We want a folding farm drone that sows seed and granular fertiliser from the air, for rice and grain growers whose fields are too wet or too small for a tractor. We'll sell it online and ship it to the farm, about 8,000 a year, at a middle price. It carries 8 kg in a hopper of at least 10 litres, flies for six minutes on a charge with a full load, and lays a band at least 4 m wide from 2 m up. The same customers also spray, so the spraying gear stays aboard, ready for a liquid tank that another team is designing. That gear has to deliver at least 1.4 litres a minute in all, through standard 110-degree flat-fan tips.

One person lifts it out of a pickup, so 21 kg at most with the battery in and the hopper empty, and no more than 0.8 m in any direction when folded. Folding needs no tools, and the arms mustn't swing about on the road or in the carton. It must never take off with an arm that isn't properly locked. Broken propellers will be our commonest complaint, so a farmer has to be able to change one with ordinary hand tools and not send the whole drone back.

Seed and fertiliser dust get everywhere. The spreader should come off for cleaning without tools, and the drone will be hosed down after work and left in the sun. In the air it has to follow its rows by satellite, hold its height over the crop, notice obstacles around and above it, and give the pilot a view ahead and behind.

## Design

**1. Loads: size for a heavier aircraft than the budget**

The mass budget is 16.8 kg with a 3.8 kg battery, so 24.8 kg at take-off with 8 kg of seed. My estimate for the pieces as sized, with wiring, is nearer 19 kg. I therefore check hover at 27 kg: 27 × 9.81 / 4 = 66 N a rotor. Full thrust is estimated at 115 N, which gives 4 × 115 / 265 = 1.7 times the weight.

**2. Four large rotors**

Four 838 mm propellers sweep 2.2 m². Six of about 680 mm would sweep the same area and might survive a motor failure. They would also need two more motors, hinges and latches, and two more arms folded beside a hopper that already has four. I choose four, so a dead motor means a crash. That hazard stays open: the buyer has yet to say whether it may stand or six rotors are wanted. Meanwhile the flight controller is set to keep the drone below 10 m, under 8 m/s and inside a satellite fence, and to stop the other three rotors as soon as one fails. From 10 m it falls for √(2 × 10 / 9.81) = 1.4 s, so with half a second to stop the rotors it travels 8 × 1.9 = 15 m. The handbook has everyone, the pilot included, stay out of the field and 30 m back from the fence, twice that distance. The limits and the motor stop are to be tested before release.

**3. Arms that pass each other beside the hopper**

Arms folding straight down would need more than 455 mm below an axis that is only 353 mm above the ground. Arms folding level on upright pins would put each front pod onto the rear hinge. So each fold pin leans 11 degrees. The front arms swing back 127 degrees and rise about 130 mm at the pod; the rear arms swing forward 130 degrees and sink. The rear pair folds first. Acetal hooks on the side rails catch the tubes.

**4. A latch that pulls tight and reports itself**

- Each knuckle turns on an 8 mm stainless pin in two flanged, PTFE-lined bushes. The nut seats on the pin's shoulder and leaves 0.3 mm of float, so tightening it doesn't squeeze the fork.
- A sprung steel lever hooks 4.5 mm past the middle of a hardened keeper. Its face is a 5 degree wedge: tan 5° = 0.09, below the friction of steel on steel, so thrust can't work it open. It also takes up wear.
- Against the spring, the thumb needs 30 N × 19 / 60 = 9.5 N to start it and about 23 N at full travel.
- A proximity sensor watches each hook on its own line. A broken wire reads as an open latch, and the controller is set to start no rotor while any latch reads open.

**5. Aluminium arm tubes**

The tube is 32 × 1.5 mm 6061-T6. Its weakest section is at the peg holes inside the knuckle. Even if the bond carried nothing, full thrust would give 115 N × 411 mm / 864 mm³ = 55 MPa there. The notch of the hole about triples that to 165 at its edge, still below the yield of 276. Hover brings 165 × 66/115 = 95 MPa, a swing of ±47 each flight against a fatigue strength of about 97. Carbon tube would save about 60 g an arm, which isn't worth its price here. Both ends are bonded and pegged with short screws that leave the bore free for cables.

**6. Direct-drive motors and folding blades**

| Axis | Needed | Available |
|---|---|---|
| Rotor | about 2.6 N m in hover, 4.5 at full thrust (estimates) | 9.55 / 84 × 32 A = 3.6 N m continuous, so full thrust only in short bursts |
| Spreader disc and stirrer | 0.25 + 0.27 = 0.52 N m, at the disc (estimates, to be measured with damp fertiliser) | 1.1 × 22/38 = 0.64 N m, about 0.58 after losses |
| Seed gate | to be tested with jammed grain | 0.6 × 100/34 = 1.8 N m before losses |

A gearbox would add wear and noise for torque that the wide motor already gives. Each speed controller sits under its motor and sheds heat into the cast mount. The blades pivot on 8 mm shoulder bolts and lie back along the arm. The propeller leaves the motor with four M4 screws.

**7. Body: hopper in the middle, battery behind**

A battery above the hopper would block filling, and one below would block the spreader. Behind the hopper, it drops in from above and balances the electronics in the nose. Two die-cast end frames carry the arms, and one casting turned over serves as both. Two 25 × 40 mm extruded rails join them. A plate on each rail end, below it at the front and above it at the rear, is screwed to a post in the frame and closes the open casting round the rail. The blown HDPE hopper sits on the rails in four claws.

**8. Spreader**

One gearmotor turns the disc at 470 × 38/22 = 812 rpm and the stirrer at 470 × 18/42 = 201 rpm. The rim of the 224 mm disc runs at about 9.5 m/s. A toothed gate opens two windows; its 90 degrees take 265 of the servo's 270. Walled chutes and a floor under the gate keep seed out of the gears. The spreader hangs on a bayonet with a lock knob. The 445 mm guard above the disc comes off in quarters, because a whole ring can't pass between the legs.

**9. Spray gear**

Four size 01 tips give 4 × 0.39 = 1.6 litres a minute at 3 bar, and two 1.2 litre pumps feed them. A valve at each nozzle stops dripping. The suction pipe ends in a self-sealing coupling, which stays shut while the hopper is fitted.

**10. Legs**

Two bent 20 × 1.5 mm tube hoops with rubber feet bolt under the rails. Tubular braces stiffen them, and one carries the all-round radar. A rubber strap, wound round each front leg in flight, ties down the rear arm that folds against it.

**11. Supply, sensing, cables and hoses**

- A 14-cell, 9.5 Ah battery holds 51.8 × 9.5 = 492 Wh. At 52 V each arm draws about 25 A at rated torque, through AWG12 silicone wire.
- Two satellite antennas, two radars and two cameras cover guidance, height, obstacles and view.
- Motors and accessories have separate CAN buses.
- Arm cables run through the tubes with slack inside them for the hinge. Hoses pass under the hinges to a clip on each arm.

**Making, at 8,000 a year**

- Die casting, then machining of the working faces: end frames, knuckles, motor mounts, motor bases and bells, propeller hubs, leg sockets. Draft throughout, and walls as even as the loads allow.
- Injection moulding: covers, blades, spreader, gears, nozzle stalks. Slanted holes are drilled in jigs.
- Blow moulding: hopper, with bayonet lugs that need no accurate thread.
- Extrusion, sawing and bending: rails, tubes, hoops.
- Stamping and die cutting: rail plates, clamp plates, guard, gaskets.
- Turning: motor and disc shafts. Investment casting: latch levers.
- Bought: bearings, motor windings and magnets, gearmotor, servo, pumps, valves, radars, cameras, arm straps, battery.

**Assembly and service**

1. Pin rails and plates to the end frames; slide the straps onto the front legs; bolt on the legs.
2. Build the motors; bond and peg the arms; fit latches and speed controllers.
3. Pin the arms to the frames and press in the keepers.
4. Fit boards, looms, pumps and hoses; close the pods and chin.
5. Fit braces and radar, lower the hopper, turn the spreader on, add the guard.
6. Close the hood and rear cover; fit propellers and battery.

For cleaning: four thumb screws free the guard, then the lock knob, the payload plug and a 20 degree turn free the spreader, which leaves forwards between the legs.

**Check against the brief**

- 8 kg payload: thrust margin 1.7 on estimated thrust; to be tested.
- Hopper, 10 litres: met, about 12 to the brim.
- Six minutes: 3.0 kW at 24.8 kg becomes about 3.4 kW at 27 kg, so 492 × 0.8 / 3,400 h = 7 minutes; to be tested.
- 4 m band: to be tested with real seed and fertiliser.
- Spray, 1.4 litres a minute: 1.6 by tip rating; to be tested at the pumps' pressure.
- 21 kg: about 19 kg by estimate, before the end frames are thickened; to be weighed with them.
- 0.8 m folded: met, about 0.67 long, 0.70 wide and 0.58 high.
- Folding and spreader removal without tools: all worked by hand, but how hard the latch wedges grip after a flight, and the thumb screws' locking patches, has to be measured, and levers or knobs enlarged if fingers can't free them.
- Propeller change with hand tools: met, one 3 mm hex key undoes its four screws.
- Arms held when folded: to be tested on the road. The front hooks hold an estimated 35 N at the motor, about twice an arm's 16 N, but the rear ones only 8 N. So the strap on each front leg goes round the top of the rear arm's nozzle stalk, inside the valve's lead, and is closed by hand. Its two strands of 35 N pull nearly square to the arm and hold about 2 × 35 × 0.95 = 66 N at the motor, four times those 16 N. The carton, which the model below still lacks, has a corrugated insert round each of the four pods, as a drop can load even the front arms with far more than 35 N; the packed carton is to be drop-tested.
- Unlocked arm: sensed on all four; the start lock is to be tested.
- Rows, height, obstacles and views: sensors and cameras are fitted; to be tested in flight.
- Hosing and sun: drains and gaskets are fitted, and the boards are varnished before assembly, with sockets and solder pads masked, and the joints on those pads once they are soldered; to be tested. The white HDPE hopper and the PP cap and guard have to be ordered in UV-stabilised grades.
- Shipping: at 492 Wh the battery travels as class 9 dangerous goods, so its UN 38.3 test summary and a willing carrier are needed before sale.
- Price: not costed; parts, tooling and labour have to be priced at 8,000 a year, and the buyer asked what a middle price is.

The end frame misses the strength it needs. I estimate 155 MPa there at full thrust, just under the yield of A380. An arm that breaks off brings the drone down, so for a margin of 1.5 on a yield of 160 MPa the section has to be 155 × 1.5 / 160 = 1.45 times as strong. The side rails reach up to the casting's web and stand 4.5 mm from its outer face, so where thicker walls can go, what they weigh and how the boards, cables and covers then fit has to be worked out. The frame then needs a load test before the die is signed off. The model below lacks this thicker frame, and that holds up its release.

design.py (build123d, millimetres) builds the pieces and their assembly, and ends with product, the parts list, where each made piece names the folder of its shop programs. Its other words: bodies: what moves as one, the first standing still; joins: how the copies of a body hold; joints: a tree, each at 0 in the pose drawn; stops: copies that meet at the end of a range; couples: gears, screws, belts and cables; springs: their two ends; order: each copy with the way it comes from, and how far; show: about six seconds of the product at work; limbs: a latch, tab or flap that bends as part of its piece; carries: the load of its use; yearly: how many are made in a year; spec: the ratings, loads, sizes and flows of such a product; drives: what moves each axis; tools: tool points with their payload; balances: it walks, flies, swims or balances; harnesses: wires and cables with their ends, holds and runs, cut to length. Part 1 of 5:

FILE: design.py
"""Folding agricultural quadcopter with seed hopper and spreader. X points forward, Y left, Z up."""
import math
from collections import namedtuple
from functools import cache

from build123d import *


# An outline is a list of corners (x, y, radius), counter-clockwise; a "half" is mirrored about X.
# A profile is a list of (radius, z). A hole is plain, reamed, or tapped so deep; a pointed one ends in metal.
Hole = namedtuple("Hole", "at along d depth tap ream pitch pointed", defaults=(0, False, None, False))
UP, DOWN = (0, 0, 1), (0, 0, -1)
SIDES = (1, -1)
DRAFT = 1.0
WALL = 2.0  # covers and housings
CAST_WALL = 2.5
M3_CLEAR, M4_CLEAR, M5_CLEAR, M6_CLEAR = 3.4, 4.5, 5.5, 6.6
RUBBER_FIT, BEARING_PRESS, PLASTIC_PRESS = 0.975, 0.02, 0.08
PILOT = 2.3  # for 2.9 mm thread-forming screws

# Skeleton
ARM_Z = 353
HINGE_X, HINGE_Y = 220, 195
ARM_ANGLE = 53
ARM_LENGTH = 455
FOLD_LEAN = 11  # the front arms rise as they fold and the rear arms sink
FRONT_FOLD, REAR_FOLD = 127, 130.1  # against the clamp's post and the front leg
ROTOR_LEAN = 3
PROPELLER_D = 838

# Side rails
RAIL_Y, RAIL_W, RAIL_H, RAIL_WALL, RAIL_R, RAIL_END = 158, 25, 40, 1.5, 2, 173
RAIL_BOLTS_X, RAIL_BOLT_Y = (121, 165), 163  # off centre, to leave a cable way
RAIL_PLATE_L, RAIL_PLATE_W, RAIL_PLATE_T = 75, 26, 3
TIE_X, TIE_Y, TIE_POST_D, TIE_CORE_D, TIE_CORE_L = 180.5, 164.5, 12, 7.5, 26  # the plate is screwed to this post, and so closes the frame round the rail
SLEEVE_D, RIVET_NUT_D, RIVET_NUT_L = 8, 5, 7.5
RAIL_PIN_D, RAIL_PIN_L = 4, 45  # pins frame, rail and plate together before the landing gear is bolted on

# Clamp on each rail, with a sprung hook for each folded arm; places are out from the rail and up it
STOW_X, STOW_LEAN, STOW_W, STOW_WALL, STOW_SCREWS = -96.5, 17.5, 16, 2.4, (-14, 8)
STOW_FOOT_T, STOW_FOOT_H, STOP_HEADING, STOP_EDGES = 8.5, 34, 25, (-4.5, -8.3)
JAW_BORE, JAW_T, JAW_WRAP, JAW_NOSE, JAW_LEAD, JAW_ANGLE = 33.6, 7.5, 53, 2.5, 25, 6.5
Jaw = namedtuple("Jaw", "at heading exit length")
FRONT_JAW, REAR_JAW = Jaw((86, 82.8), 43, -7, 57), Jaw((74, -25), 0, 5, 65.5)  # they hold 35 N and 8 N at the motor

# End frame, drawn as the front one; the rear one is the same casting turned over
FRAME_H, FRAME_WEB, FRAME_WALL, FRAME_PARTING = 46, 3, 3.2, 10.5
BEAM_IN, BEAM_OUT = 190, 250
HORN_X, HORN_IN, HORN_OUT = 112, 108, 175
ROOT_HALF, ROOT_L = 19, 24
STOP_STOCK, STOP_WALL = 1.0, 6
ROOT_BORE, BULKHEAD_T = 25, 4.6
POST_D = 7.5
COVER_POSTS = [(126, 124), (236, 92)]
CHIN_POSTS = [(203, 92), (236, 92)]
LOOM_POSTS, LOOM_D = [(181, 141), (232, 116)], 9.5
BOARD_X, BOARD_HOLE_X, BOARD_HOLE_Y, BOARD_BOSS_H = 220, 19, 27, 7
MODULE_HOLE_Y, MODULE_BOSS_H = 48, 2.5
WEB_PORT, WEB_PORT_D = (208, 122), 28
PAYLOAD_PORT, STUD_D, STUD_CLEAR = (154, 122), 12, 12.5
GUIDE_X, GUIDE_W, GUIDE_H = 150, 3, 7

# Arm hinge and latch, in the leaning plane of the fold
PIN_Y, PIN_D, PIN_PLAY, PIN_THREAD, PIN_THREAD_L = 32, 8, 0.04, 6, 10
PIN_HEAD_D, PIN_HEAD_H, PIN_KEY = 13, 4, 5
PIN_FLOAT = 0.3  # the nut draws its washer down on the shoulder and leaves the fork unbent
BARREL_D, BARREL_H, BARREL_CORE = 20, 26, 4.2
BUSH_D, BUSH_L, BUSH_FLANGE_D, BUSH_FLANGE_T = 10, 10, 15, 1
WASHER_T = 1.6
FORK_GAP, FORK_H, FORK_ROOT, FORK_FLOOR = 28.2, 42, 12, 20
SOCKET_D, SOCKET_L, SOCKET_FLOOR, SOCKET_BORE = 38, 56, 5, 32.15
PEG_BOSS_H, PEG_BOSS_D = 22.5, 10.5  # short screws peg the bonded tube and leave its bore to the loom
KNUCKLE_PEG_X = 44
LATCH_Y, LATCH_X, KEEPER_X, LATCH_PIN_D, PIN_PRESS = -28, 14, -9, 5, 0.03
LEVER_H, LATCH_GAP, LATCH_EARS_H, KEEPER_GAP, KEEPER_L = 12, 12.6, 21, 15.2, 30
LATCH_ANGLE = 17
HOOK_WEDGE, HOOK_BITE, HOOK_TAKE_UP, HOOK_CUTTER = 5, 4.5, 2, 4  # a self-locking wedge draws the knuckle onto its stop and follows wear
SPRING_X, SPRING_D, SPRING_WIRE, SPRING_SEAT_Y, SPRING_L, SPRING_FREE = 33, 10, 1.3, -19.5, 18, 22  # 30 N as fitted, 10 N at the thumb
LEVER_TAIL, LEVER_NOSE, LEVER_HEEL = 60, -40, 8  # the heel stops it on the knuckle while the arm is folded
SPIGOT_D, SPIGOT_L = 7, 2.5
SENSOR_X, SENSOR_Z, SENSOR_D, SENSOR_L, SENSOR_GAP = -14, 2.7, 6.5, 10, 2.3

# Arm
TUBE_D, TUBE_WALL = 32, 1.5
CLIP_X, CLIP_W, CLIP_WALL = 190, 8, 2.5
HOSE_D, HOSE_Y, HOSE_Z = 8, 9, -23

# Motor pod, about the point where rotor axis and arm axis meet
POD_HALF = [(72, 60, 52), (-64, 60, 57)]
POD_GATE = (6.5, 60, 0)
POD_SHOULDER, POD_TOP, POD_PAD_D, POD_PAD_H = 19, 29, 66, 1
POD_SOCKET_END, POD_SOCKET_FLOOR = -150, -68
POD_PEGS_X, POD_PEG_Z = (-140, -122), 6
POD_BAND_X, POD_BAND_D, POD_BAND_W = -108, 43, 8
POD_POSTS = [(x, y) for x in (-20, 20) for y in (-44, 44)]
POD_LOOM_POST = (-50, -11)
PHASE_PORT_X, PHASE_PORT_D = 41, 12.5
BOWL_LEVELS = [(-8, [(71.7, 57, 48), (-63.6, 57, 54)]), (-25, [(70, 43, 36), (-62, 43, 40)])]
BOWL_FLOOR, BOWL_FLOOR_HALF = -38, [(50, 28, 22), (-58, 28, 22)]
TAIL_END, TAIL_HALF, TAIL_FLOOR = -154, 21.5, -37.5
LAMP_Z, LAMP_STUD_D = -31, 6
VALVE_PORT = (-19, 14)
POD_DRAIN, POD_DRAIN_D = (-50, -6), 4
ESC_L, ESC_W, ESC_Z, ESC_HOLE_X, ESC_HOLE_Y, BOARD_T = 72, 78, 19, 31, 34, 1.6
SINK_L, SINK_W, SINK_X, GAP_PAD_T, SINK_GAP = 40, 7, 23.5, 1.5, 1.1  # the pad is squeezed by a quarter
ESC_INLET_X, ESC_PHASE_X, ESC_SOCKETS = -29, 31.5, {"bus": (-31, -18), "lamp": (-31, 18), "valve": (-20, -34.5)}
ANTENNA_X, ANTENNA_D, ANTENNA_L, ANTENNA_STUD = 35, 10, 85, 6

# Nozzle, downward from the pod's floor
STALK_D, STALK_L, STALK_THREAD, STALK_FLANGE_T, STALK_SCREW_Y = 17, 97, 12, 3.5, 15
VALVE_L, VALVE_COIL_D, VALVE_COIL_L = 36, 22, 45
NOZZLE_D, NOZZLE_H, NOZZLE_THREAD, NOZZLE_DEPTH = 32, 27, 16, 14
TIP_FLANGE_T, ELBOW_H, ELBOW_L = 2, 13, 20

# Motor, upward from the pod's pad
BASE_D, MOTOR_PCD, MOTOR_PILOT_D = 65, 45, 34
BASE_DRAIN_D, BASE_DRAIN_Z = 3, 4.6  # one for each pocket between the ribs
BEARING_BORE, BEARING_RING, BEARING_D, BEARING_W, BEARING_Z = 15, 19.2, 28, 7, (-2, 11)  # 6902
STATOR_D, STATOR_BORE, STATOR_Z, STATOR_H, STATOR_TEETH = 100, 60, 8, 10, 36
RING_D, RING_BORE, RING_Z, RING_H = 106, 100.8, 5, 14
BELL_D, BELL_SKIRT_Z, BELL_TOP, BELL_HUB_D, BELL_HUB_Z = 110, 13, 27, 36, 20
SHAFT_FLANGE_D, SHAFT_FLANGE_T, SHAFT_END, SHAFT_PRESS = 19, 2, -1.8, 0.06
SEAT_STOCK = 0.5

# Propeller
HUB_PCD, HUB_PLATE_T, HUB_H, HUB_W, CLAMP_T = 27, 11, 19, 38, 3
NUT_FLATS, NUT_POCKET, NUT_SHIM_T = 10, 7.2, 1.5  # the blade bolt's shoulder is drawn down on a washer and a locked nut under the hub
WAVE_D, WAVE_T, WAVE_GAP = 16, 0.5, 1.0  # DIN 137 M8, which gives the blade its friction
BLADE_FLOAT = 0.4  # the wave washer holds the lower washer this far off the hub
BLADE_PIVOT, BLADE_EYE_D, BLADE_T, BLADE_WASHER_T = 35, 26, 7, 0.5
BLADE_ROWS = [  # distance from the pivot, leading edge, trailing edge, thickness, angle of the chord
    (8, 9, -9, 4.4, 0), (22, 12, -12, 4.4, 0), (45, 16, -21, 4.4, 11), (72, 22, -37, 4.4, 18), (100, 24, -42, 4.4, 17),
    (160, 22, -39, 4.2, 13.5), (230, 18, -32, 3.6, 11), (300, 14, -25, 3, 9), (360, 9, -19, 2.4, 8), (PROPELLER_D // 2 - BLADE_PIVOT, -1, -15, 1.8, 7.5)]
ROTOR_HEADINGS, BLADE_FOLD, STOW_ANGLES = (50, 8, -8, 28), 94, (4, 4, 6, 6)
BLADE_SWING = 118  # each way, until it meets the hub

# Landing gear
LEG_D, LEG_WALL, LEG_X, LEG_RAKE, LEG_BEND_R = 20, 1.5, 138, 32, 56
SKID_Y = 198
FOOT_D, FOOT_L, FOOT_X = 32, 48, 208
LEG_SOCKET_D, LEG_SOCKET_L, LEG_SOCKET_FLOOR, LEG_FLANGE_T, LEG_BOLT = 28, 64, 14, 8, 46
LEG_BOSS_OUT, LEG_BOSS_IN, LEG_FLANGE = 14.5, 16, [(35, 13, 5), (-28, 13, 5)]
BRACE_D, BRACE_WALL, BRACE_DOWN, BRACE_SETBACK = 18, 1, 208, 22
STRAP_D, STRAP_W, STRAP_DOWN = 28, 14, 183  # wound round each front leg in flight; it ties the folded rear arm to the leg
TEE_L, TEE_WALL, TEE_BRANCH, TEE_BOLT, TEE_LEG_BOLT, TEE_BOSS, TUBE_PLAY = 44, 3, 46, 35, -12, 13.5, 0.2
RADAR_X, RADAR_D, RADAR_H = -65, 69, 102
SADDLE_L, SADDLE_W, SADDLE_TOP, SADDLE_RIM = 120, 46, 18, -8.9
RADAR_FLANGE_T, RADAR_SCREWS = 3, [(x, y) for x in (-42, 42) for y in (-14.5, 14.5)]

# Covers: heights from the arms' level, and half outlines
HOOD_LEVELS = [
    (23, [(338, 48, 24), (252, 106, 30), (216, 172, 26), (113, 174, 10)]),
    (39, [(324, 44, 24), (246, 100, 30), (213, 169, 28), (114, 171, 12)]),
    (57, [(298, 38, 22), (236, 88, 30), (206, 148, 30), (116, 151, 16)]),
    (73, [(254, 30, 20), (219, 68, 30), (190, 102, 26), (120, 105, 20)]),
    (82, [(204, 20, 12), (189, 42, 14), (170, 58, 14), (130, 60, 16)])]
CHIN_LEVELS = [
    (23, [(338, 48, 24), (252, 106, 30), (113, 106, 12)]),
    (-20, [(336, 46.5, 24), (251, 104, 30), (114.5, 104, 12)]),
    (-47, [(321, 42, 24), (243, 100, 34), (116, 100, 14)]),
    (-78, [(282, 36, 22), (222, 88, 36), (118, 88, 18)]),
    (-99, [(232, 30, 18), (192, 71, 30), (121, 71, 20)]),
    (-112, [(172, 22, 12), (156, 50, 14), (126, 50, 14)])]
RTK_X, RTK_Y, RTK_Z, RTK_BASE_D, RTK_TOP_D, RTK_H = 174, 125, 72, 57, 39, 52
UPWARD_X, UPWARD_L, UPWARD_W, UPWARD_Z, UPWARD_H = 286, 68, 66, 52, 22
CAMERA_Z = 0
SPOT_AT, SPOT_DIP, SPOT_D = (301.5, 22, -64), 35, 20
REAR_COVER_H = 20
GASKET_T, GASKET_GAP, GASKET_W = 2, 1.4, 4
WELL_D, WELL_FLOOR = 7, 2.5

# Hopper: half outline (y, z) seen from ahead, outline (x, z) seen from the side
HOPPER_TOP, HOPPER_BOTTOM, HOPPER_REAR, HOPPER_R, HOPPER_WALL = 531, 298, -80, 16, 2.2
HOPPER_FRONT_HALF = [(62, HOPPER_BOTTOM), (113, 322), (177, 440), (177, HOPPER_TOP)]
HOPPER_SIDE = [(-52, 290), (55, 290), (104, 330), (109, 458), (96, 500), (43, 540), (HOPPER_REAR, 540), (HOPPER_REAR, 316)]
GROOVES, GROOVE_R, GROOVE_DEPTH = [(-92, 438, 494), (0, 392, 450), (92, 438, 494)], 15, 6
LEDGE_X, LEDGE_L, LEDGE_Y, LEDGE_R = 12, 136, 162, 6
DETENT_Z, DETENT_R, DETENT_DEPTH = 400, 5, 2.5  # a groove along each ledge
CLAW_X, CLAW_W, CLAW_T = 45, 18, 3  # the seats' four claws hold 120 N together
PANEL_TOP, PANEL_DEPTH = 505, 2.5
NECK_D, NECK_TOP, OUTLET_Z, BLEND_R = 104, 556, 272, 0.8
LUG_D, LUG_H, LUG_Z, LUG_TURN = 10, 3.5, 285, 20
CAP_LUG_Z, CAP_LEDGE_W, CAP_TURN = 546, 22, 30
CAP_D, CAP_H, CAP_BAND, CAP_GRIP_H, CAP_RIBS = 130, 29, 17, 6, 12
CAP_DETENT = 0.55  # the seal draws each lug down behind this crest
CAP_SPIGOT_L = 2.8  # holds the seal and stays out of the neck, whose blown bore varies
SEAL_BORE, SEAL_D, SEAL_T, SEAL_SQUEEZE = 92, 104, 5, 0.32
SEAT_T, SEAT_H, SEAT_SCREW_X = 3, 10, 78

# Spreader, upward from the underside of its base
SPREADER_Z, SPREADER_D, SPREADER_SHOULDER, COLLAR_D, COLLAR_Z, COLLAR_TOP = 204, 185, 40, 111, 72, 92
FLOOR_T, DECK_Z, THROAT_D = 2.5, 21.8, 96
SPREADER_POSTS, SPREADER_POST_D = [(x, y) for x in (-55, 55) for y in (-55, 55)], 9
WINDOW_IN, WINDOW_OUT, WINDOW_ANGLE, DECK_WINDOW_END = 25, 45, 38, 23  # the deck's windows shut first, so that the gate's run empty
MODULE, BACKLASH, GEAR_W = 1, 0.15, 6
DISC_TEETH, IDLER_TEETH, IDLER_PINION_TEETH, STIRRER_TEETH, GATE_TEETH, SERVO_TEETH = 22, 38, 18, 42, 100, 34
LOWER_GEARS_Z, UPPER_GEARS_Z, GATE_Z, GATE_T, GATE_ANGLE = 3.2, 9.8, 18.6, 3, 90
IDLER_PIN_L, IDLER_PIN_Z, IDLER_BOSS_D, IDLER_BOSS_END, VANE_GAP = 24, -8, 10, -9, 1  # the pin stands in a deep boss, and the disc's vanes pass under it
CHUTE_TOP, GATE_FLOOR_T, GATE_FLOOR_D, FLOOR_PEG_X, FLOOR_PEG_D = 16.4, 2, 95.2, 52.5, 3  # the floor parts the seed from the gears
SPINDLE_D, SPINDLE_BOSS_D, SPINDLE_TOP, STIRRER_SEAT_D, STIRRER_H, STIRRER_R, RUN_PLAY = 12, 18, 27, 9, 9, 43, 0.3
DISC_SHAFT_D, DISC_SHAFT_FLAT, SMALL_RING, SMALL_BEARING_D, SMALL_BEARING_W, SMALL_BEARING_Z = 8, 3.2, 10.6, 16, 5, (-9.5, -2.5)  # 688
DISC_D, DISC_Z, DISC_HUB_END, VANES, VANE_H = 224, -17, -24, 8, 13.5
GUARD_D, GUARD_T = 445, 2
GUARD_SEAM, GUARD_FLANGE_D, GUARD_LIP_D, GUARD_SCREW_R, GUARD_SCREW_L, INSERT_L = 0.4, 230, 194, 106, 8, 6  # four quarters that come off by hand
GEARMOTOR_D, GEARMOTOR_L, GEARMOTOR_SCREW_X, MOTOR_HUB_D, MOTOR_HUB_L = 28, 58, 10, 13, 15
SERVO_SCREWS_X, SERVO_BOSS_H, OUTPUT_D, OUTPUT_FLAT = (-12, 31), 6, 6, 2
DRIVER_X, DRIVER_L, DRIVER_W, DRIVER_HOLE_Y, DRIVER_BOSS_H = 67, 28, 62, 27, 7.5
KNOB_ANGLE, KNOB_Z, KNOB_BOSS_R, KNOB_L = -90, 83, 65, 16
LEAD_PORT_R, LEAD_PORT_D = 67, 8

# Spray system on the right rail
PUMP_X, PUMP_D, PUMP_DEPTH, PUMP_CAN_Z, PUMP_HEAD_W, PUMP_SCREW_X, PUMP_SCREW_Z = 38, 52, 40, 45, 34, 20.5, 11
METER_W, OUTLET_OUT, BARB_X, BARB_Z, BARBS_OUT = 26, 16, 22, -31, (15, 27)
P_CLIP_FOOT, P_CLIP_T = 6, 1.6
SUCTION_D, SUCTION_OUT, SUCTION_Z, SUCTION_BEND_R, RISER_X, RISER_TOP = 10, 31, -10, 20, 76, 45

# Battery and avionics
CASE_X, CASE_T, CASE_W, CASE_H, CASE_TOP, TAB_T, STUD_L = 24, 24, 110, 48, -16, 2.5, 10
BATTERY_X, BATTERY_L, BATTERY_W, BATTERY_BOTTOM, BATTERY_TOP = -137, 98, 208, -105, 49
POWER_L, POWER_W, FLIGHT_L, FLIGHT_W, DAMPER_H = 48, 104, 54, 104, 8
BLADES_L, BLADES_W, BLADES_TOP, BLADES_FLOAT, BLADES_LEG_H = 14, 36, 53, 0.7, 16  # battery connector
CONTACTS_Y, CONTACT_T = range(-12, 13, 6), 1.6
CATCH_X, CATCH_W, CATCH_BARB, CATCH_ROOT, CATCH_TOP, CATCH_T, CATCH_TRAVEL = -131, 22, 3, -90, 57, (7, 4), 14  # 16 N at its top frees a catch
CATCH_WAY, CATCH_RIB_PITCH = CATCH_BARB + 0.3, 9  # frame, gasket and rear cover step back together where a catch passes

# Sockets of the boards, and their pins
XT60_PITCH, INLET_PITCH, PHASE_PITCH, BLADES_PITCH, DATA_PITCH, DATA_Y = 7.2, 8, 12, 14, 2.54, 15
OUTLET_X, OUTLET_Y, POWER_SOCKETS = 9.5, 38, {"bus": (10.5, 5), "feed": (18, 5)}
FLIGHT_SOCKETS = {"bus": (-10, 46), "spray": (-21, 0), "radio": (21.5, 8), "radar": (-10, -37), "upward": (22, -12), "latch": (12, 46), "feed": (-12, -46)}
DRIVER_SOCKETS = {"lead": (-8, -2), "motor": (-8, 14), "servo": (-9.5, -17)}
RADIO_SOCKETS = {"left rod": (38, "SMA"), "left satellite": (26, "SMA"), "link": (13, "JST XH 5"), "camera": (3, "JST GH 3"), "left spot": (-6, "JST GH 2"),
                 "right spot": (-14, "JST GH 2"), "right satellite": (-26, "SMA"), "right rod": (-38, "SMA")}
SPRAY_SOCKETS = {"payload": (-30, "JST VH 5"), "link": (0, "JST VH 4"), "pumps": (30, "JST PH 9")}
SOCKET_MOUTHS = {"JST XH 5": (15, 5.9), "JST VH 4": (16, 8.7), "JST VH 5": (20, 8.7), "JST PH 9": (20, 4.7), "JST GH 3": (5.2, 4.4), "JST GH 2": (4, 4.4)}
MOTOR_CAN, CAN_NODE = ["CANH", "CANL", "GND"], ["+12V", "GND", "AUXH", "AUXL"]
BUS, FEED = ["VFC", "GND", "LOCK3", "LOCK4", *MOTOR_CAN], ["VAUX", "GND", "+12V", "GND", "VIDEO", "GND"]
SPRAY_NETS, RADAR_NETS, UPWARD_NETS = [[rail, *CAN_NODE[1:]] for rail in ("VAUX", "+12VR", "+12VU")]
RADIO_NETS, CAMERA_NETS = ["+12VT", "GND", "TX", "RX", "VIDEO"], ["+12VS", "GND", "VIDEO"]
SENSOR_NETS = [["+12VS", "GND", f"LOCK{n}"] for n in range(1, 5)]


def sin(degrees):
    return math.sin(math.radians(degrees))


def cos(degrees):
    return math.cos(math.radians(degrees))


def tan(degrees):
    return math.tan(math.radians(degrees))


def polar(radius, degrees):
    return radius * cos(degrees), radius * sin(degrees)


def spot(place, x=0, y=0, z=0):
    """A point of a place, in the frame that the place stands in."""
    return tuple((place * Pos(x, y, z)).position)


def way(place, x=0, y=0, z=0):
    return tuple(Vector(spot(place, x, y, z)) - place.position)


# Sizes and places that follow from those above
FRAME_TOP, WEB_Z = FRAME_H / 2, FRAME_H / 2 - FRAME_WEB
RAIL_PIN_X = sum(RAIL_BOLTS_X) / 2
RAIL_PLATE_X, RAIL_PLATE_Y = HORN_X + 1 + RAIL_PLATE_L / 2, RAIL_Y + (RAIL_PLATE_W - RAIL_W) / 2
ROOTS = {s: Pos(HINGE_X, s * HINGE_Y) * Rot(0, 0, s * ARM_ANGLE) for s in SIDES}
ROOT_FLANK = (spot(ROOTS[1], 0, ROOT_HALF)[1] - HORN_OUT) / sin(ARM_ANGLE)
FOLD = Rot(0, FOLD_LEAN, 0)
LEAN = Rot(0, -ROTOR_LEAN, 0)
MOTOR_Z = POD_TOP + POD_PAD_H
TUBE_END = ARM_LENGTH + POD_SOCKET_FLOOR
MOTOR_SCREWS = [polar(MOTOR_PCD / 2, 45 + 90 * k) for k in range(4)]
HUB_SCREWS = [polar(HUB_PCD / 2, 45 + 90 * k) for k in range(4)]
ESC_HOLES = [(a * ESC_HOLE_X, b * ESC_HOLE_Y) for a in SIDES for b in SIDES]
BOARD_HOLES = [(a * BOARD_HOLE_X, b * BOARD_HOLE_Y) for a in SIDES for b in SIDES]
DRIVER_HOLES = [(0, s * DRIVER_HOLE_Y) for s in SIDES]
PIN_L = FORK_H + PIN_FLOAT
BLADE_BOLT_L, BLADE_THREAD_L = HUB_H + CLAMP_T - NUT_POCKET, NUT_POCKET - 0.2
STOW = (Pos(*FRONT_JAW.at) * Rot(0, 0, STOP_HEADING)).inverse()
STOW_FOOT = STOW * Rot(0, DRAFT, 0) * Pos(0, 0, STOW_W / 2)
JAWS = {jaw: STOW * Pos(*jaw.at) * Rot(0, 0, jaw.heading) for jaw in (FRONT_JAW, REAR_JAW)}
HOOP_DEPTH = math.hypot(ARM_Z - FRAME_TOP - FOOT_D / 2, SKID_Y - RAIL_Y)
LEG_SPLAY = math.degrees(math.asin((SKID_Y - RAIL_Y) / HOOP_DEPTH))
LEG = Rot(LEG_SPLAY, 0, 0) * Rot(0, -LEG_RAKE, 0)
LEG_GATE = (0, -LEG_BOSS_IN - 0.7, (LEG_BOSS_IN + 0.7) * tan(LEG_SPLAY) / cos(LEG_RAKE))
LEG_STRAIGHT = HOOP_DEPTH / cos(LEG_RAKE) - LEG_BEND_R * tan(45 + LEG_RAKE / 2) - LEG_SOCKET_FLOOR
SKID_HALF = LEG_X + HOOP_DEPTH * tan(LEG_RAKE) - LEG_BEND_R * tan(45 + LEG_RAKE / 2)
BRACE_HALF = LEG_X + BRACE_DOWN * sin(LEG_RAKE)
BRANCH = (*polar(1, 90 - LEG_RAKE), 0)
LEDGE_Z = ARM_Z + RAIL_H / 2 + SEAT_T
IDLER_Y = MODULE * (DISC_TEETH + IDLER_TEETH) / 2
GEARMOTOR_Y = IDLER_Y + MODULE * IDLER_TEETH
SERVO_Y = -MODULE * (GATE_TEETH + SERVO_TEETH) / 2
POWER_Z = BOARD_BOSS_H - WEB_Z
DECK_TOP = DECK_Z + FLOOR_T
GUARD_LIP_Z = FLOOR_T + GUARD_T + 0.2
QUARTERS = [Rot(0, 0, 90 * k) for k in range(4)]
LOOM_POST_Z = LOOM_D / 2 + P_CLIP_T
CAP_Z = NECK_TOP + (1 - SEAL_SQUEEZE) * SEAL_T
NOSE_LEAN = math.degrees(math.atan2(CHIN_LEVELS[0][1][0][0] - CHIN_LEVELS[1][1][0][0], CHIN_LEVELS[0][0] - CHIN_LEVELS[1][0]))
NOSE = Pos(CHIN_LEVELS[0][1][0][0] - (FRAME_TOP - CAMERA_Z) * tan(NOSE_LEAN), 0, CAMERA_Z) * Rot(0, 90 + NOSE_LEAN, 0)
STERN = Pos(BEAM_OUT - (FRAME_PARTING + 8) * tan(DRAFT), 0, -8) * Rot(0, 90 + DRAFT, 0)
SPOTS = [Pos(SPOT_AT[0], s * SPOT_AT[1], SPOT_AT[2]) * Rot(0, 90 + SPOT_DIP, 0) for s in SIDES]
CONE_SLOPE = math.degrees(math.atan2(COLLAR_Z - SPREADER_SHOULDER, (SPREADER_D - COLLAR_D) / 2))
LEAD_PORT = Pos(LEAD_PORT_R, 0, COLLAR_Z - (LEAD_PORT_R - COLLAR_D / 2) * tan(CONE_SLOPE)) * Rot(0, CONE_SLOPE, 0)


# Features

def both(half):
    return half + [(x, -y, r) for x, y, r in reversed(half)]


def oblong(length, width, radius, x=0, y=0):
    return [(x + a * length / 2, y + b * width / 2, radius) for a, b in ((1, 1), (-1, 1), (-1, -1), (1, -1))]


def outline(corners, inset=0, z=0, at=Location()):
    """The sketch of an outline, drawn in by inset, at height z of a place."""
    points, arcs = [Vector(x, y, z) for x, y, _ in corners], []
    for k, (point, (_, _, radius)) in enumerate(zip(points, corners)):
        before, after = (point - points[k - 1]).normalized(), (points[(k + 1) % len(points)] - point).normalized()
        turn = math.atan2(before.cross(after).Z, before.dot(after))
        inward = Vector(UP).cross(before + after).normalized()
        point = point + inward * (inset / math.cos(turn / 2))
        radius = max(radius - math.copysign(1, turn) * inset, 0.3) if radius else 0
        reach = radius * abs(math.tan(turn / 2))
        arcs.append((point - before * reach, point + inward * math.copysign(radius / math.cos(turn / 2) - radius, turn), point + after * reach))
    edges = []
    for k, arc in enumerate(arcs):
        edges += [Edge.make_line(arcs[k - 1][2], arc[0])] + ([Edge.make_three_point_arc(*arc)] if corners[k][2] else [])
    return Face(Wire(edges)).moved(at)


def lofted(corners, levels, at=Location(), mode=Mode.ADD):
    """An outline carried through levels (z, inset)."""
    loft([outline(corners, inset, z, at) for z, inset in levels], ruled=True, mode=mode)


def drafted(corners, z0, z1, parting=None, draft=DRAFT, at=Location(), mode=Mode.ADD):
    """An outline that is full size at the parting (z0 if none is named) and leans in from there."""
    parting = z0 if parting is None else parting
    lofted(corners, [(z, abs(z - parting) * tan(draft)) for z in sorted({z0, parting, z1})], at, mode)


def prism(corners, z0, z1, at=Location(), mode=Mode.ADD):
    extrude(outline(corners, 0, z0, at), z1 - z0, dir=way(at, z=1), mode=mode)


def block(xs, ys, zs, at=Location(), mode=Mode.ADD):
    with Locations(at * Pos(sum(xs) / 2, sum(ys) / 2, sum(zs) / 2)):
        Box(*(abs(b - a) for a, b in (xs, ys, zs)), mode=mode)


def turned(profile, at=(0, 0, 0), along=UP, mode=Mode.ADD):
    plane = Plane(at, z_dir=along)
    sketch = Face(Wire.make_polygon([plane.from_local_coords((r, 0, z)) for r, z in profile]))
    return revolve(sketch, Axis(at, along), mode=mode)


def boss(at, along, d, length, draft=DRAFT, mode=Mode.ADD):
    turned([(0, 0), (d / 2, 0), (d / 2 - length * tan(draft), length), (0, length)], at, along, mode)


def bore(at, along, d, depth, draft=0):
    boss(at, along, d, depth, draft, Mode.SUBTRACT)


def tap_drill(hole):
    return round(hole.d - (hole.pitch or {3: 0.5, 4: 0.7, 5: 0.8, 6: 1.0}[hole.d]), 2)


def drilled(holes):
    cuts = []
    for hole in holes:
        profile = [(hole.d / 2, hole.depth)]
        if hole.tap:
            core = tap_drill(hole) / 2
            profile = [(hole.d / 2, hole.tap), (core, hole.tap), (core, hole.depth - 0.6 * core)]
        cuts.append(turned([(0, 0), (hole.d / 2, 0), *profile, (0, hole.depth + 0.3 * hole.d * hole.pointed)], hole.at, hole.along, Mode.PRIVATE))
    add(cuts, mode=Mode.SUBTRACT)


def flatted(d, flat, z0, z1, mode=Mode.ADD, draft=0, flats=1):
    """A round shaft or bore with one flat or two."""
    with BuildSketch(Plane.XY.offset(z0)) as section:
        Circle(d / 2)
        with PolarLocations(flat + d / 2, flats):
            Rectangle(d, d, mode=Mode.SUBTRACT)
    extrude(section.sketch, z1 - z0, taper=draft, mode=mode)


def toothed(teeth, z0, z1, first=0):
    """Involute spur teeth, 20 degrees; the first one points at that angle."""
    pitch = MODULE * teeth / 2
    base, root, tip = pitch * cos(20), pitch - 1.25 * MODULE, pitch + MODULE

    def rolled(radius):
        angle = math.acos(min(base / radius, 1))
        return math.tan(angle) - angle

    def flank(k, side):
        radii = (max(root + 0.2, base), pitch + 0.1, tip)
        halves = [math.degrees((math.pi * MODULE / 2 - BACKLASH) / (2 * pitch) + rolled(pitch) - rolled(r)) for r in radii]
        return [Vector(*polar(r, first + 360 * k / teeth + side * h), z0) for r, h in zip((root, *radii), (halves[0], *halves))]

    edges = []
    for k in range(teeth):
        rise, fall = flank(k, -1), flank(k, 1)[::-1]
        edges += [Edge.make_line(*rise[:2]), Edge.make_three_point_arc(*rise[1:]), Edge.make_line(rise[3], fall[0]),
                  Edge.make_three_point_arc(*fall[:3]), Edge.make_line(*fall[2:]), Edge.make_line(fall[3], flank(k + 1, -1)[0])]
    extrude(Face(Wire(edges)), z1 - z0, dir=UP)


def recess(inner, outer, z0, z1):
    """A drafted ring groove that is open at z0."""
    lean = abs(z1 - z0) * tan(2)
    turned([(inner, z0), (outer, z0), (outer - lean, z1), (inner + lean, z1)], mode=Mode.SUBTRACT)


def gate_land(at, width, height, heading=0):
    """The flat that is left where the gate is trimmed."""
    block((-1.5, 0), (-width / 2, width / 2), (0, height), Pos(at) * Rot(0, 0, heading))


def other_hand(part):
    with BuildPart() as mirrored:
        mirror(part, Plane.XZ)
    return mirrored.part


def hollowed(outer, room, wells, rim, along, height):
    """A cover: its outer body less its room, with a screw well rising from the rim at each place."""
    with BuildPart() as inside:
        add(room)
        for x, y in wells:
            boss((x, y, rim), along, WELL_D + 2 * WALL, height, -DRAFT, Mode.SUBTRACT)
    add(outer)
    add(inside.part, mode=Mode.SUBTRACT)
    for x, y in wells:
        bore((x, y, rim + along[2] * WELL_FLOOR), along, WELL_D, height, -DRAFT)
        bore((x, y, rim), along, M3_CLEAR, WELL_FLOOR)


# Frame

def pairs(places):
    return [(x, s * y) for x, y in places for s in SIDES]


def frame_outline(stock):
    root, step = ROOTS[1], CATCH_W / 2 - CATCH_X + 1
    corners = [(-ROOT_L, -ROOT_HALF, 5), (stock, -ROOT_HALF, 2), (stock, ROOT_HALF, 6), (-ROOT_FLANK, ROOT_HALF, 5)]
    bay = [(HORN_X, HORN_IN + CATCH_WAY, 6), (step, HORN_IN + CATCH_WAY, 2), (step + 5, HORN_IN, 2), (BEAM_IN, HORN_IN, 4)]
    return both([(BEAM_OUT, 112, 14), *[(*spot(root, x, y)[:2], r) for x, y, r in corners], (HORN_X, HORN_OUT, 2), *bay])


def keeper_gap():
    """The gap between the two lugs of the left keeper, drafted to open forward."""
    middle, (_, across, up) = spot(ROOTS[1] * FOLD, KEEPER_X, LATCH_Y), way(ROOTS[1] * FOLD, z=1)
    with BuildPart() as gap:
        drafted(oblong(KEEPER_GAP, 28, 0), -14, 90, draft=-DRAFT, at=Plane(middle, x_dir=(0, across, up), z_dir=(1, 0, 0)).location)
        block((2 - ROOT_L, 200), (-200, 2.2 - ROOT_HALF), (-FRAME_H, FRAME_H), ROOTS[1], Mode.INTERSECT)
    return gap.part


@cache
def hinge_root():
    """Barrel, gusset and keeper lugs of the left arm root."""
    with BuildPart() as root:
        gusset = [(-3, ROOT_HALF - 2, 0), (-3, PIN_Y + 9, 1), (-36, ROOT_HALF - 2, 0)]
        drafted(gusset, -FRAME_TOP, WEB_Z, FRAME_PARTING)
        for along, length in ((UP, 10), (DOWN, 30)):
            boss((0, PIN_Y, FRAME_PARTING), along, BARREL_D, length)
        block((-60, 20), (0, 60), (-BARREL_H / 2, BARREL_H / 2), FOLD, Mode.INTERSECT)
        drafted([(-8.5, 20.5, 1.5), (-8.5, 31.5, 1.5), (-24, 20.5, 1.5)], -FRAME_TOP, FRAME_TOP, FRAME_PARTING, -DRAFT, mode=Mode.SUBTRACT)
        for along in (UP, DOWN):
            bore((0, PIN_Y, FRAME_PARTING), along, BARREL_CORE, 28, -DRAFT)
    with BuildPart() as lug:
        drafted([(-0.5, -ROOT_HALF + 2, 0), (-19, -ROOT_HALF + 2, 0), (-14, LATCH_Y - 6.5, 6), (-0.5, LATCH_Y - 6.5, 6)], -FRAME_TOP, FRAME_TOP, FRAME_PARTING)
        block((-40, 20), (-60, 0), (-KEEPER_L / 2, KEEPER_L / 2), FOLD, Mode.INTERSECT)
        add(keeper_gap().moved(ROOTS[1].inverse()), mode=Mode.SUBTRACT)
    return [part.moved(ROOTS[1]) for part in (root.part, lug.part)]


def bulkhead():
    """Ties the two walls of the left arm root together where they spread."""
    ends = [(-ROOT_L - 1, -ROOT_HALF - 8), (-ROOT_FLANK + 1, ROOT_HALF + 2)]
    with BuildPart() as wall:
        drafted([*[(x, y, 0) for x, y in ends], *[(x - BULKHEAD_T, y, 0) for x, y in reversed(ends)]], WEB_Z, -FRAME_TOP - 1, at=ROOTS[1])
    return wall.part


def tie_post():
    """Stands in the corner between the left bulkhead and the outer wall, as high as the rail."""
    r = TIE_POST_D / 2
    with BuildPart() as post:
        drafted([(r, 8, 0), (-r, 9, 0), (-r, -r, r - 1), (r, -r, r - 1)], WEB_Z - RAIL_H, WEB_Z, draft=-DRAFT, at=Pos(TIE_X, TIE_Y))
    return post.part


def rail_entries():
    with BuildPart() as entries:
        for s in SIDES:
            drafted(oblong(48, RAIL_W + 0.6, 0, HORN_X - 16, s * RAIL_Y), WEB_Z, -FRAME_TOP - 1, draft=-DRAFT)
    return entries.part


@cache
def end_frame_casting():
    plan = frame_outline(STOP_STOCK)
    with BuildPart() as room:
        inner = [(x, y, max(r, FRAME_WALL + 1.4)) for x, y, r in frame_outline(FRAME_WALL - STOP_WALL)]
        lofted(inner, [(z, FRAME_WALL + (z - FRAME_PARTING) * tan(DRAFT)) for z in (-FRAME_TOP - 1, WEB_Z)])
        fillet(room.edges().group_by(Axis.Z)[-1], 1)
        for part in (bulkhead(), tie_post()):
            add([part, other_hand(part)], mode=Mode.SUBTRACT)
    with BuildPart() as frame:
        drafted(plan, -FRAME_TOP, FRAME_TOP, FRAME_PARTING)
        for part in hinge_root():
            add([part, other_hand(part)])
        for s in SIDES:  # battery guides, and ribs for its catches to hook under
            drafted(oblong(GUIDE_W + 1, GUIDE_H + 2, 1.2, GUIDE_X, s * (HORN_IN + 1 - GUIDE_H / 2)), -FRAME_TOP, FRAME_TOP - 1, FRAME_PARTING)
            for k in (-1, 0, 1):
                drafted(oblong(GUIDE_W, CATCH_WAY + 2, 0.8, k * CATCH_RIB_PITCH - CATCH_X, s * (HORN_IN + 1 + CATCH_WAY / 2)), FRAME_PARTING, FRAME_TOP)
        add(room.part, mode=Mode.SUBTRACT)
        add(rail_entries(), mode=Mode.SUBTRACT)
        for x, y in pairs(sorted({*COVER_POSTS, *CHIN_POSTS})):
            boss((x, y, WEB_Z), DOWN, POST_D + 0.5, WEB_Z + FRAME_TOP)
        for x, y in pairs([(TIE_X, TIE_Y)]):
            bore((x, y, FRAME_TOP), DOWN, TIE_CORE_D, TIE_CORE_L, 2)
            bore((x, y, WEB_Z - RAIL_H), UP, 4.9, FRAME_WEB + RAIL_H - TIE_CORE_L, 2)
        for x, y in pairs(LOOM_POSTS):
            boss((x, y, WEB_Z), DOWN, POST_D, WEB_Z - LOOM_POST_Z, 2)
        for x, y in BOARD_HOLES:
            boss((BOARD_X + x, y, WEB_Z), DOWN, POST_D - 0.5, BOARD_BOSS_H, 2)
            boss((BOARD_X + x, math.copysign(MODULE_HOLE_Y, y), WEB_Z), DOWN, POST_D, MODULE_BOSS_H, 3)
        for place, d in ((WEB_PORT, WEB_PORT_D), (PAYLOAD_PORT, STUD_CLEAR)):
            for x, y in pairs([place]):
                bore((x, y, FRAME_TOP), DOWN, d, FRAME_WEB, -5)
    return frame.part


END_FRAME_HOLES = [
    *[Hole(spot(ROOTS[s], 0, s * 2), way(ROOTS[s], -1), ROOT_BORE, round(ROOT_FLANK) + 3, pointed=True) for s in SIDES],
    *[Hole(spot(ROOTS[s] * FOLD, 0, s * PIN_Y, BARREL_H / 2), way(ROOTS[s] * FOLD, z=-1), BUSH_D, BARREL_H + 5, ream=True) for s in SIDES],
    *[Hole(spot(ROOTS[s] * FOLD, KEEPER_X, s * LATCH_Y, KEEPER_L / 2), way(ROOTS[s] * FOLD, z=-1), LATCH_PIN_D - PIN_PRESS, KEEPER_L + 3, ream=True) for s in SIDES],
    *[Hole(spot(ROOTS[s], SENSOR_X, -s * ROOT_HALF, SENSOR_Z), way(ROOTS[s], y=s), SENSOR_D + 0.1, 7) for s in SIDES],
    Hole(spot(STERN, z=0.5), way(STERN, z=-1), STUD_CLEAR, 9),
    *[Hole((x, s * RAIL_BOLT_Y, FRAME_TOP), DOWN, M5_CLEAR, 6) for x in RAIL_BOLTS_X for s in SIDES],
    *[Hole((RAIL_PIN_X, s * RAIL_BOLT_Y, FRAME_TOP), DOWN, RAIL_PIN_D, 6) for s in SIDES],
    *[Hole((TIE_X, s * TIE_Y, WEB_Z - RAIL_H), UP, 6, 19, 15) for s in SIDES],
    *[Hole((x, y, FRAME_TOP), DOWN, 3, 11, 8) for x, y in pairs(COVER_POSTS)],
    *[Hole((x, y, -FRAME_TOP), UP, 3, 11, 8) for x, y in pairs(sorted({*COVER_POSTS, *CHIN_POSTS}))],
    *[Hole((x, y, LOOM_POST_Z), UP, 3, 11, 8) for x, y in pairs(LOOM_POSTS)],
    *[Hole((BOARD_X + x, y, FRAME_TOP), DOWN, 3, 13, 11) for x, y in BOARD_HOLES],
    *[Hole((BOARD_X + x, math.copysign(MODULE_HOLE_Y, y), FRAME_TOP), DOWN, 3, 9, 7) for x, y in BOARD_HOLES]]
STOP_CUTTER, STOP_RUN = 16, (-ROOT_HALF - 8, ROOT_HALF - 3.5)


def make_end_frame():
    with BuildPart() as frame:
        add(end_frame_casting())
        for s in SIDES:  # stop faces
            with BuildSketch(Plane(ROOTS[s] * Pos(STOP_CUTTER / 2, s * sum(STOP_RUN) / 2))):
                SlotCenterToCenter(STOP_RUN[1] - STOP_RUN[0], STOP_CUTTER, rotation=90)
            extrude(amount=FRAME_TOP + 1, both=True, mode=Mode.SUBTRACT)
        drilled(END_FRAME_HOLES)
    return frame.part


def rivet_nut_holes(side):
    """For the hopper seat, the arm clamp and, on the right, the pumps."""
    on_top = [(LEDGE_X + a * SEAT_SCREW_X, side * (RAIL_BOLT_Y - RAIL_Y), RAIL_H / 2) for a in SIDES]
    outside = [(STOW_X + y * sin(STOW_LEAN), y * cos(STOW_LEAN)) for y in STOW_SCREWS]
    outside += [(a * PUMP_X + b * PUMP_SCREW_X, PUMP_SCREW_Z) for a in SIDES for b in SIDES if side < 0]
    return [*[Hole(at, DOWN, RIVET_NUT_D, 4) for at in on_top], *[Hole((x, side * RAIL_W / 2, z), (0, -side, 0), RIVET_NUT_D, 4) for x, z in outside]]


def rail_holes(side):
    through = [*[(x, SLEEVE_D + 0.1) for x in RAIL_BOLTS_X], (RAIL_PIN_X, RAIL_PIN_D)]
    return [*[Hole((e * x, side * (RAIL_BOLT_Y - RAIL_Y), RAIL_H / 2), DOWN, d, RAIL_H + 4) for x, d in through for e in SIDES], *rivet_nut_holes(side)]


def side_rail(side):
    with BuildPart() as rail:
        with BuildSketch(Plane.YZ):
            RectangleRounded(RAIL_W, RAIL_H, RAIL_R)
            RectangleRounded(RAIL_W - 2 * RAIL_WALL, RAIL_H - 2 * RAIL_WALL, RAIL_R - RAIL_WALL, mode=Mode.SUBTRACT)
        extrude(amount=RAIL_END, both=True)
        drilled(rail_holes(side))
    return rail.part


def make_left_rail():
    return side_rail(1)


def make_right_rail():
    return side_rail(-1)


CLAMP_GATE = (0, JAW_BORE / 2 + JAW_T + 0.2, 0)
ARM_CLAMP_HOLES = [Hole(spot(STOW_FOOT, y=y), way(STOW_FOOT, 1), M3_CLEAR, STOW_FOOT_T + 2) for y in STOW_SCREWS]


def round_tube(radius, end, past):
    """The corners that lead an outline from the top of a tube round to an angle, and so far past it."""
    half = (90 - end) / 2
    return (*polar(radius / cos(half), 90 - half), radius), spot(Rot(0, 0, end), radius, -past)[:2]


def hook_outline(jaw):
    r, end = JAW_BORE / 2, jaw.exit - jaw.heading + 90 - JAW_WRAP
    (inner, nose), (outer, neck) = round_tube(r, end, JAW_NOSE - 0.3), round_tube(r + JAW_T, end + 2, 1.3)
    lead_in = Pos(*nose) * Rot(0, 0, jaw.exit - jaw.heading + JAW_LEAD)
    return [(-jaw.length - 3, r, 0), inner, (*nose, JAW_NOSE), (*spot(lead_in, 22)[:2], 1.2), (*spot(lead_in, 22, 3)[:2], 1.2), (*neck, 0.8), outer, (-jaw.length - 3, r + JAW_T, 0)]


def hook_groove(jaw):
    low, high, end = JAW_BORE / 2 + STOW_WALL, JAW_BORE / 2 + JAW_T - STOW_WALL, jaw.exit - jaw.heading + 94 - JAW_WRAP
    (inner, near), (outer, far) = round_tube(low, end, 2), round_tube(high, end, 2)
    return [(-jaw.length, low, 1), inner, (*near, 1), (*far, 1), outer, (-jaw.length, high, 1)]


@cache
def arm_clamp_moulding():
    """A foot, a post that stops the front arm, and two hooks, all cored from both sides. The origin is on the front arm's axis."""
    r, root, (top, under), front = JAW_BORE / 2, -FRONT_JAW.length, STOP_EDGES, JAWS[FRONT_JAW]

    def on(place, *corners):
        return [(*spot(place, x, y)[:2], radius) for x, y, radius in corners]

    post = [*on(STOW, (0, 23, 4), (0, -STOW_FOOT_H / 2, 1), (STOW_FOOT_T, -STOW_FOOT_H / 2, 2), (STOW_FOOT_T, 13, 1)), (-30, under, 12), (-12, under, 0), (-12, top, 0), (root - 1.5, top, 1.4),
            *on(front, (root, r + 1, 0), (root + 2, r + 1, 0), (root + 2, r + JAW_T + 0.6, 0.5), (root - 9, r + JAW_T + 0.6, 8))]
    pockets = [([*on(STOW, (2.6, 22.5, 1), (8.5, 16.3, 1)), *on(front, (root - 3, 4.5, 1), (root - 3, r + JAW_T - 2, 1), (root - 8.5, r + JAW_T - 2, 5))], Location()),
               ([*on(front, (root - 0.4, 4.5, 1)), (-36, under + 0.3, 0.6), (-36, top - 2, 0.6), (root - 1, top - STOW_WALL, 1)], Location()),
               *[(oblong(STOW_FOOT_T - 2 * STOW_WALL, b - a - 2 * STOW_WALL, 1, STOW_FOOT_T / 2, (a + b) / 2), STOW) for a, b in (STOW_SCREWS, (STOW_SCREWS[1], 19))],
               *[(hook_groove(jaw), place) for jaw, place in JAWS.items()]]
    with BuildPart() as clamp:
        drafted(post, 0, STOW_W)
        bore((0, 0, 0), UP, JAW_BORE - 0.8, STOW_W, -0.6)
        for jaw, place in JAWS.items():
            drafted(hook_outline(jaw), 0, STOW_W, draft=0.6, at=place)
        gate_land(CLAMP_GATE, 3, 2, 90)
        for corners, place in pockets:
            for face, floor in ((0, (STOW_W - STOW_WALL) / 2), (STOW_W, (STOW_W + STOW_WALL) / 2)):
                drafted(corners, face, floor, at=place, mode=Mode.SUBTRACT)
    return clamp.part


def make_arm_clamp():
    with BuildPart() as clamp:
        add(arm_clamp_moulding())
        drilled(ARM_CLAMP_HOLES)
    return clamp.part


RAIL_PLATE_OUTLINE = [(x, y, r) for (x, y, _), r in zip(oblong(RAIL_PLATE_W, RAIL_PLATE_L, 0), (4, 4, 18, 7))]
RAIL_PLATE_HOLES = [(y - RAIL_PLATE_Y, RAIL_PLATE_X - x, d)
                    for x, y, d in (*[(x, RAIL_BOLT_Y, M5_CLEAR) for x in RAIL_BOLTS_X], (RAIL_PIN_X, RAIL_BOLT_Y, RAIL_PIN_D), (TIE_X, TIE_Y, M6_CLEAR))]


def flat_piece(corners, holes, thickness):
    with BuildPart() as plate:
        prism(corners, 0, thickness)
        for x, y, d in holes:
            bore((x, y, 0), UP, d, thickness)
    return plate.part


def make_rail_plate():
    return flat_piece(RAIL_PLATE_OUTLINE, RAIL_PLATE_HOLES, RAIL_PLATE_T)


# Arm

def fork_gap():
    """The drafted gap between the hinge ears, as cast."""
    with BuildPart() as gap:
        drafted(oblong(110, FORK_GAP - 2, 0), FORK_ROOT, 70, draft=-DRAFT, at=FOLD * Rot(-90, 0, 0))
    return gap.part


def latch_gap():
    with BuildPart() as gap:
        drafted(oblong(100, LATCH_GAP - 0.3, 0), FORK_ROOT, 70, draft=-DRAFT, at=FOLD * Rot(90, 0, 0))
    return gap.part


def socket_core(mouth, floor, end):
    """The core that forms a tube socket and the cable way behind it."""
    depth, radius = abs(floor - mouth), SOCKET_BORE / 2 - 0.3
    with BuildPart() as core:
        turned([(0, -25), (radius + 0.7, -25), (radius + 0.7, 0), (radius, 1.2),
                (radius - depth * tan(0.8), depth - 0.4), (ROOT_BORE / 2 + 1.3, depth - 0.4), (ROOT_BORE / 2 + 1, abs(end - mouth)), (0, abs(end - mouth))],
               (mouth, 0, 0), (math.copysign(1, floor - mouth), 0, 0))
    return core.part

@cache
def knuckle_casting():
    with BuildPart() as fork:
        for along, back in ((UP, -7.5), (DOWN, -13)):
            ear = [(0, -4, 0), (25, -4, 3), (25, 14, 6), (13, PIN_Y + 10, 8), (back, PIN_Y + 10, 8), (back, PIN_Y - 8, 6), (0, PIN_Y - 10, 1)]
            extrude(outline(ear), 30, dir=along, taper=DRAFT)
        drafted(oblong(14, 11, 3, 13, 7.5), -30, 30, 0, -DRAFT, mode=Mode.SUBTRACT)
        block((-40, 60), (-20, 60), (-FORK_H / 2, FORK_H / 2), FOLD, Mode.INTERSECT)
        add(fork_gap(), mode=Mode.SUBTRACT)
    with BuildPart() as ears:
        drafted([(27, -8, 0), (3, -8, 0), (LATCH_X - 8, LATCH_Y - 7, 6), (LATCH_X + 8, LATCH_Y - 7, 6)], -20, 20, 0)
        block((-40, 60), (-60, 0), (-LATCH_EARS_H / 2, LATCH_EARS_H / 2), FOLD, Mode.INTERSECT)
        add(latch_gap(), mode=Mode.SUBTRACT)
    with BuildPart() as knuckle:
        boss((0, 0, 0), (1, 0, 0), SOCKET_D, SOCKET_L, 0)
        add([fork.part, ears.part])
        turned([(0, -7), (SPRING_D / 2 + 0.4, -7), (SPRING_D / 2 + 0.1, 0), (SPIGOT_D / 2, 0), (SPIGOT_D / 2 - 0.4, SPIGOT_L), (0, SPIGOT_L)], spot(FOLD, SPRING_X, SPRING_SEAT_Y), (0, -1, 0))
        for along in (UP, DOWN):
            boss((KNUCKLE_PEG_X, 0, 0), along, PEG_BOSS_D, PEG_BOSS_H, 2)
        add(socket_core(SOCKET_L, SOCKET_FLOOR, 0), mode=Mode.SUBTRACT)
    return knuckle.part


def knuckle_holes(side):
    return [Hole(spot(FOLD, 0, side * PIN_Y, FORK_H / 2), way(FOLD, z=-1), PIN_D, FORK_H + 4, ream=True),
            Hole(spot(FOLD, LATCH_X, side * LATCH_Y, LATCH_EARS_H / 2), way(FOLD, z=-1), LATCH_PIN_D - PIN_PRESS, LATCH_EARS_H + 3, ream=True),
            *[Hole((KNUCKLE_PEG_X, 0, s * PEG_BOSS_H), (0, 0, -s), 4, 12, 9) for s in SIDES]]


@cache
def make_left_knuckle():
    with BuildPart() as knuckle:
        add(knuckle_casting())
        block((-30, 45), (FORK_FLOOR, 60), (-FORK_GAP / 2, FORK_GAP / 2), FOLD, Mode.SUBTRACT)
        bore((SOCKET_L, 0, 0), (-1, 0, 0), SOCKET_BORE, SOCKET_L - SOCKET_FLOOR)
        drilled(knuckle_holes(1))
    return knuckle.part


def make_right_knuckle():
    return other_hand(make_left_knuckle())


def shoulder_bolt(shank, thread):
    """ISO 7379 form: 8 mm shoulder, M6."""
    r, tip = (PIN_D - PIN_PLAY) / 2, -shank - thread
    with BuildPart() as bolt:
        turned([(0, tip), (PIN_THREAD / 2 - 0.6, tip), (PIN_THREAD / 2, tip + 0.6), (PIN_THREAD / 2, -shank), (r - 0.3, -shank), (r, 0.3 - shank), (r, 0),
                (PIN_HEAD_D / 2, 0), (PIN_HEAD_D / 2, PIN_HEAD_H - 0.5), (PIN_HEAD_D / 2 - 0.5, PIN_HEAD_H), (0, PIN_HEAD_H)])
        with BuildSketch(Plane.XY.offset(PIN_HEAD_H)):
            RegularPolygon(PIN_KEY / 2, 6, major_radius=False)
        extrude(amount=1 - PIN_HEAD_H, mode=Mode.SUBTRACT)
    return bolt.part


def make_hinge_pin():
    return shoulder_bolt(PIN_L, PIN_THREAD_L)


LEVER_HOLES = [Hole((0, 0, LEVER_H / 2), DOWN, LATCH_PIN_D + 0.05, LEVER_H + 3, ream=True)]
LEVER_SEAT_Y, HOOK_THROAT = SPRING_SEAT_Y - SPRING_L - LATCH_Y, -LATCH_PIN_D / 2 - HOOK_TAKE_UP
HOOK_FACE = Pos(KEEPER_X - LATCH_X, 0) * Rot(0, 0, HOOK_WEDGE) * Pos(-LATCH_PIN_D / 2, 0)
HOOK_RUN = (HOOK_BITE + HOOK_CUTTER, HOOK_THROAT + HOOK_CUTTER / 2 + 0.2)
LEVER_GATE = (SPRING_X - LATCH_X - 4, LEVER_SEAT_Y - 4.5, 0)


@cache
def latch_lever_casting():
    tip, root, back = spot(HOOK_FACE, SEAT_STOCK, HOOK_BITE)[0], spot(HOOK_FACE, SEAT_STOCK, HOOK_THROAT)[0], LEVER_SEAT_Y - 2
    plan = [(LEVER_NOSE, -7, 1.5), (LEVER_NOSE + 6, back + 1, 3), (-10, back, 20), *[(LEVER_GATE[0] + x, LEVER_GATE[1], 20) for x in (-7, 7)], (LEVER_TAIL, LEVER_SEAT_Y - 1, 1.3),
            (LEVER_TAIL, LEVER_SEAT_Y + 2, 1.3), (28, LEVER_SEAT_Y, 20), (12, LEVER_SEAT_Y, 2), (6, -4, 2), (4, 5.2, 3.5), (-9, LEVER_HEEL, 2), (-12, LEVER_HEEL, 1), (-12, 4.5, 1), (-6, 2.5, 1.5),
            (-6, HOOK_THROAT, 1.5), (root, HOOK_THROAT, 1.6), (tip, HOOK_BITE, 0.8), (tip - 5, HOOK_BITE, 1.5)]
    with BuildPart() as lever:
        prism(plan, -LEVER_H / 2, LEVER_H / 2)
        boss((SPRING_X - LATCH_X, LEVER_SEAT_Y - 1, 0), (0, 1, 0), SPIGOT_D, SPIGOT_L + 1, 8)
    return lever.part


def make_latch_lever():
    with BuildPart() as lever:
        add(latch_lever_casting())
        with BuildSketch(Plane(HOOK_FACE * Pos(HOOK_CUTTER / 2, sum(HOOK_RUN) / 2))):
            SlotCenterToCenter(HOOK_RUN[0] - HOOK_RUN[1], HOOK_CUTTER, rotation=90)
        extrude(amount=LEVER_H, both=True, mode=Mode.SUBTRACT)
        drilled(LEVER_HOLES)
    return lever.part


def ring(outside, inside, height):
    with BuildPart() as piece:
        with BuildSketch():
            Circle(outside / 2)
            Circle(inside / 2, mode=Mode.SUBTRACT)
        extrude(amount=height)
    return piece.part


def make_latch_spring():
    return ring(SPRING_D, SPRING_D - 2 * SPRING_WIRE, SPRING_L)


def cut_tube(d, wall, start, end, holes):
    with BuildPart() as tube:
        with BuildSketch(Plane.YZ.offset(start)):
            Circle(d / 2)
            Circle(d / 2 - wall, mode=Mode.SUBTRACT)
        extrude(amount=end - start)
        drilled(holes)
    return tube.part


TUBE_HOLES = [Hole((KNUCKLE_PEG_X, 0, TUBE_D / 2), DOWN, 4.2, TUBE_D + 3), *[Hole((ARM_LENGTH + x, TUBE_D / 2, POD_PEG_Z), (0, -1, 0), 4.2, TUBE_D + 3) for x in POD_PEGS_X]]
PEGS = [*[Rot(turn, 0, 0) * Pos(KNUCKLE_PEG_X, 0, PEG_BOSS_H) for turn in (0, 180)],
        *[Pos(ARM_LENGTH + x, s * (TAIL_HALF - 0.04), POD_PEG_Z) * Rot(-s * 90, 0, 0) for x in POD_PEGS_X for s in SIDES]]


def make_arm_tube():
    return cut_tube(TUBE_D, TUBE_WALL, SOCKET_FLOOR, TUBE_END, TUBE_HOLES)


def make_hose_clip():
    reach = math.hypot(HOSE_Y, HOSE_Z)
    with BuildPart() as clip:
        with BuildSketch():
            Circle(TUBE_D / 2 + CLIP_WALL)
            with Locations((reach / 2, 0)):
                SlotCenterToCenter(reach, HOSE_D + 2 * CLIP_WALL)
            with Locations((-TUBE_D / 2 - 2, 0)):
                RectangleRounded(6, 4, 1)
            Circle(RUBBER_FIT * TUBE_D / 2, mode=Mode.SUBTRACT)
            with Locations((reach, 0)):
                Circle(HOSE_D / 2, mode=Mode.SUBTRACT)
        extrude(amount=CLIP_W / 2, both=True)
    return clip.part


# Motor pod

def dome(wall, rim, mode=Mode.ADD):
    plan = both(POD_HALF)
    loft([outline(plan, wall + rim * tan(3), rim), outline(plan, wall + 2.5, POD_SHOULDER - wall / 3, LEAN), outline(plan, wall + 9, POD_TOP - wall, LEAN)], ruled=True, mode=mode)


@cache
def dome_room():
    with BuildPart() as room:
        dome(CAST_WALL, 0)
        lofted(both(POD_HALF), [(-25, CAST_WALL - 1), (0, CAST_WALL)])
    return room.part
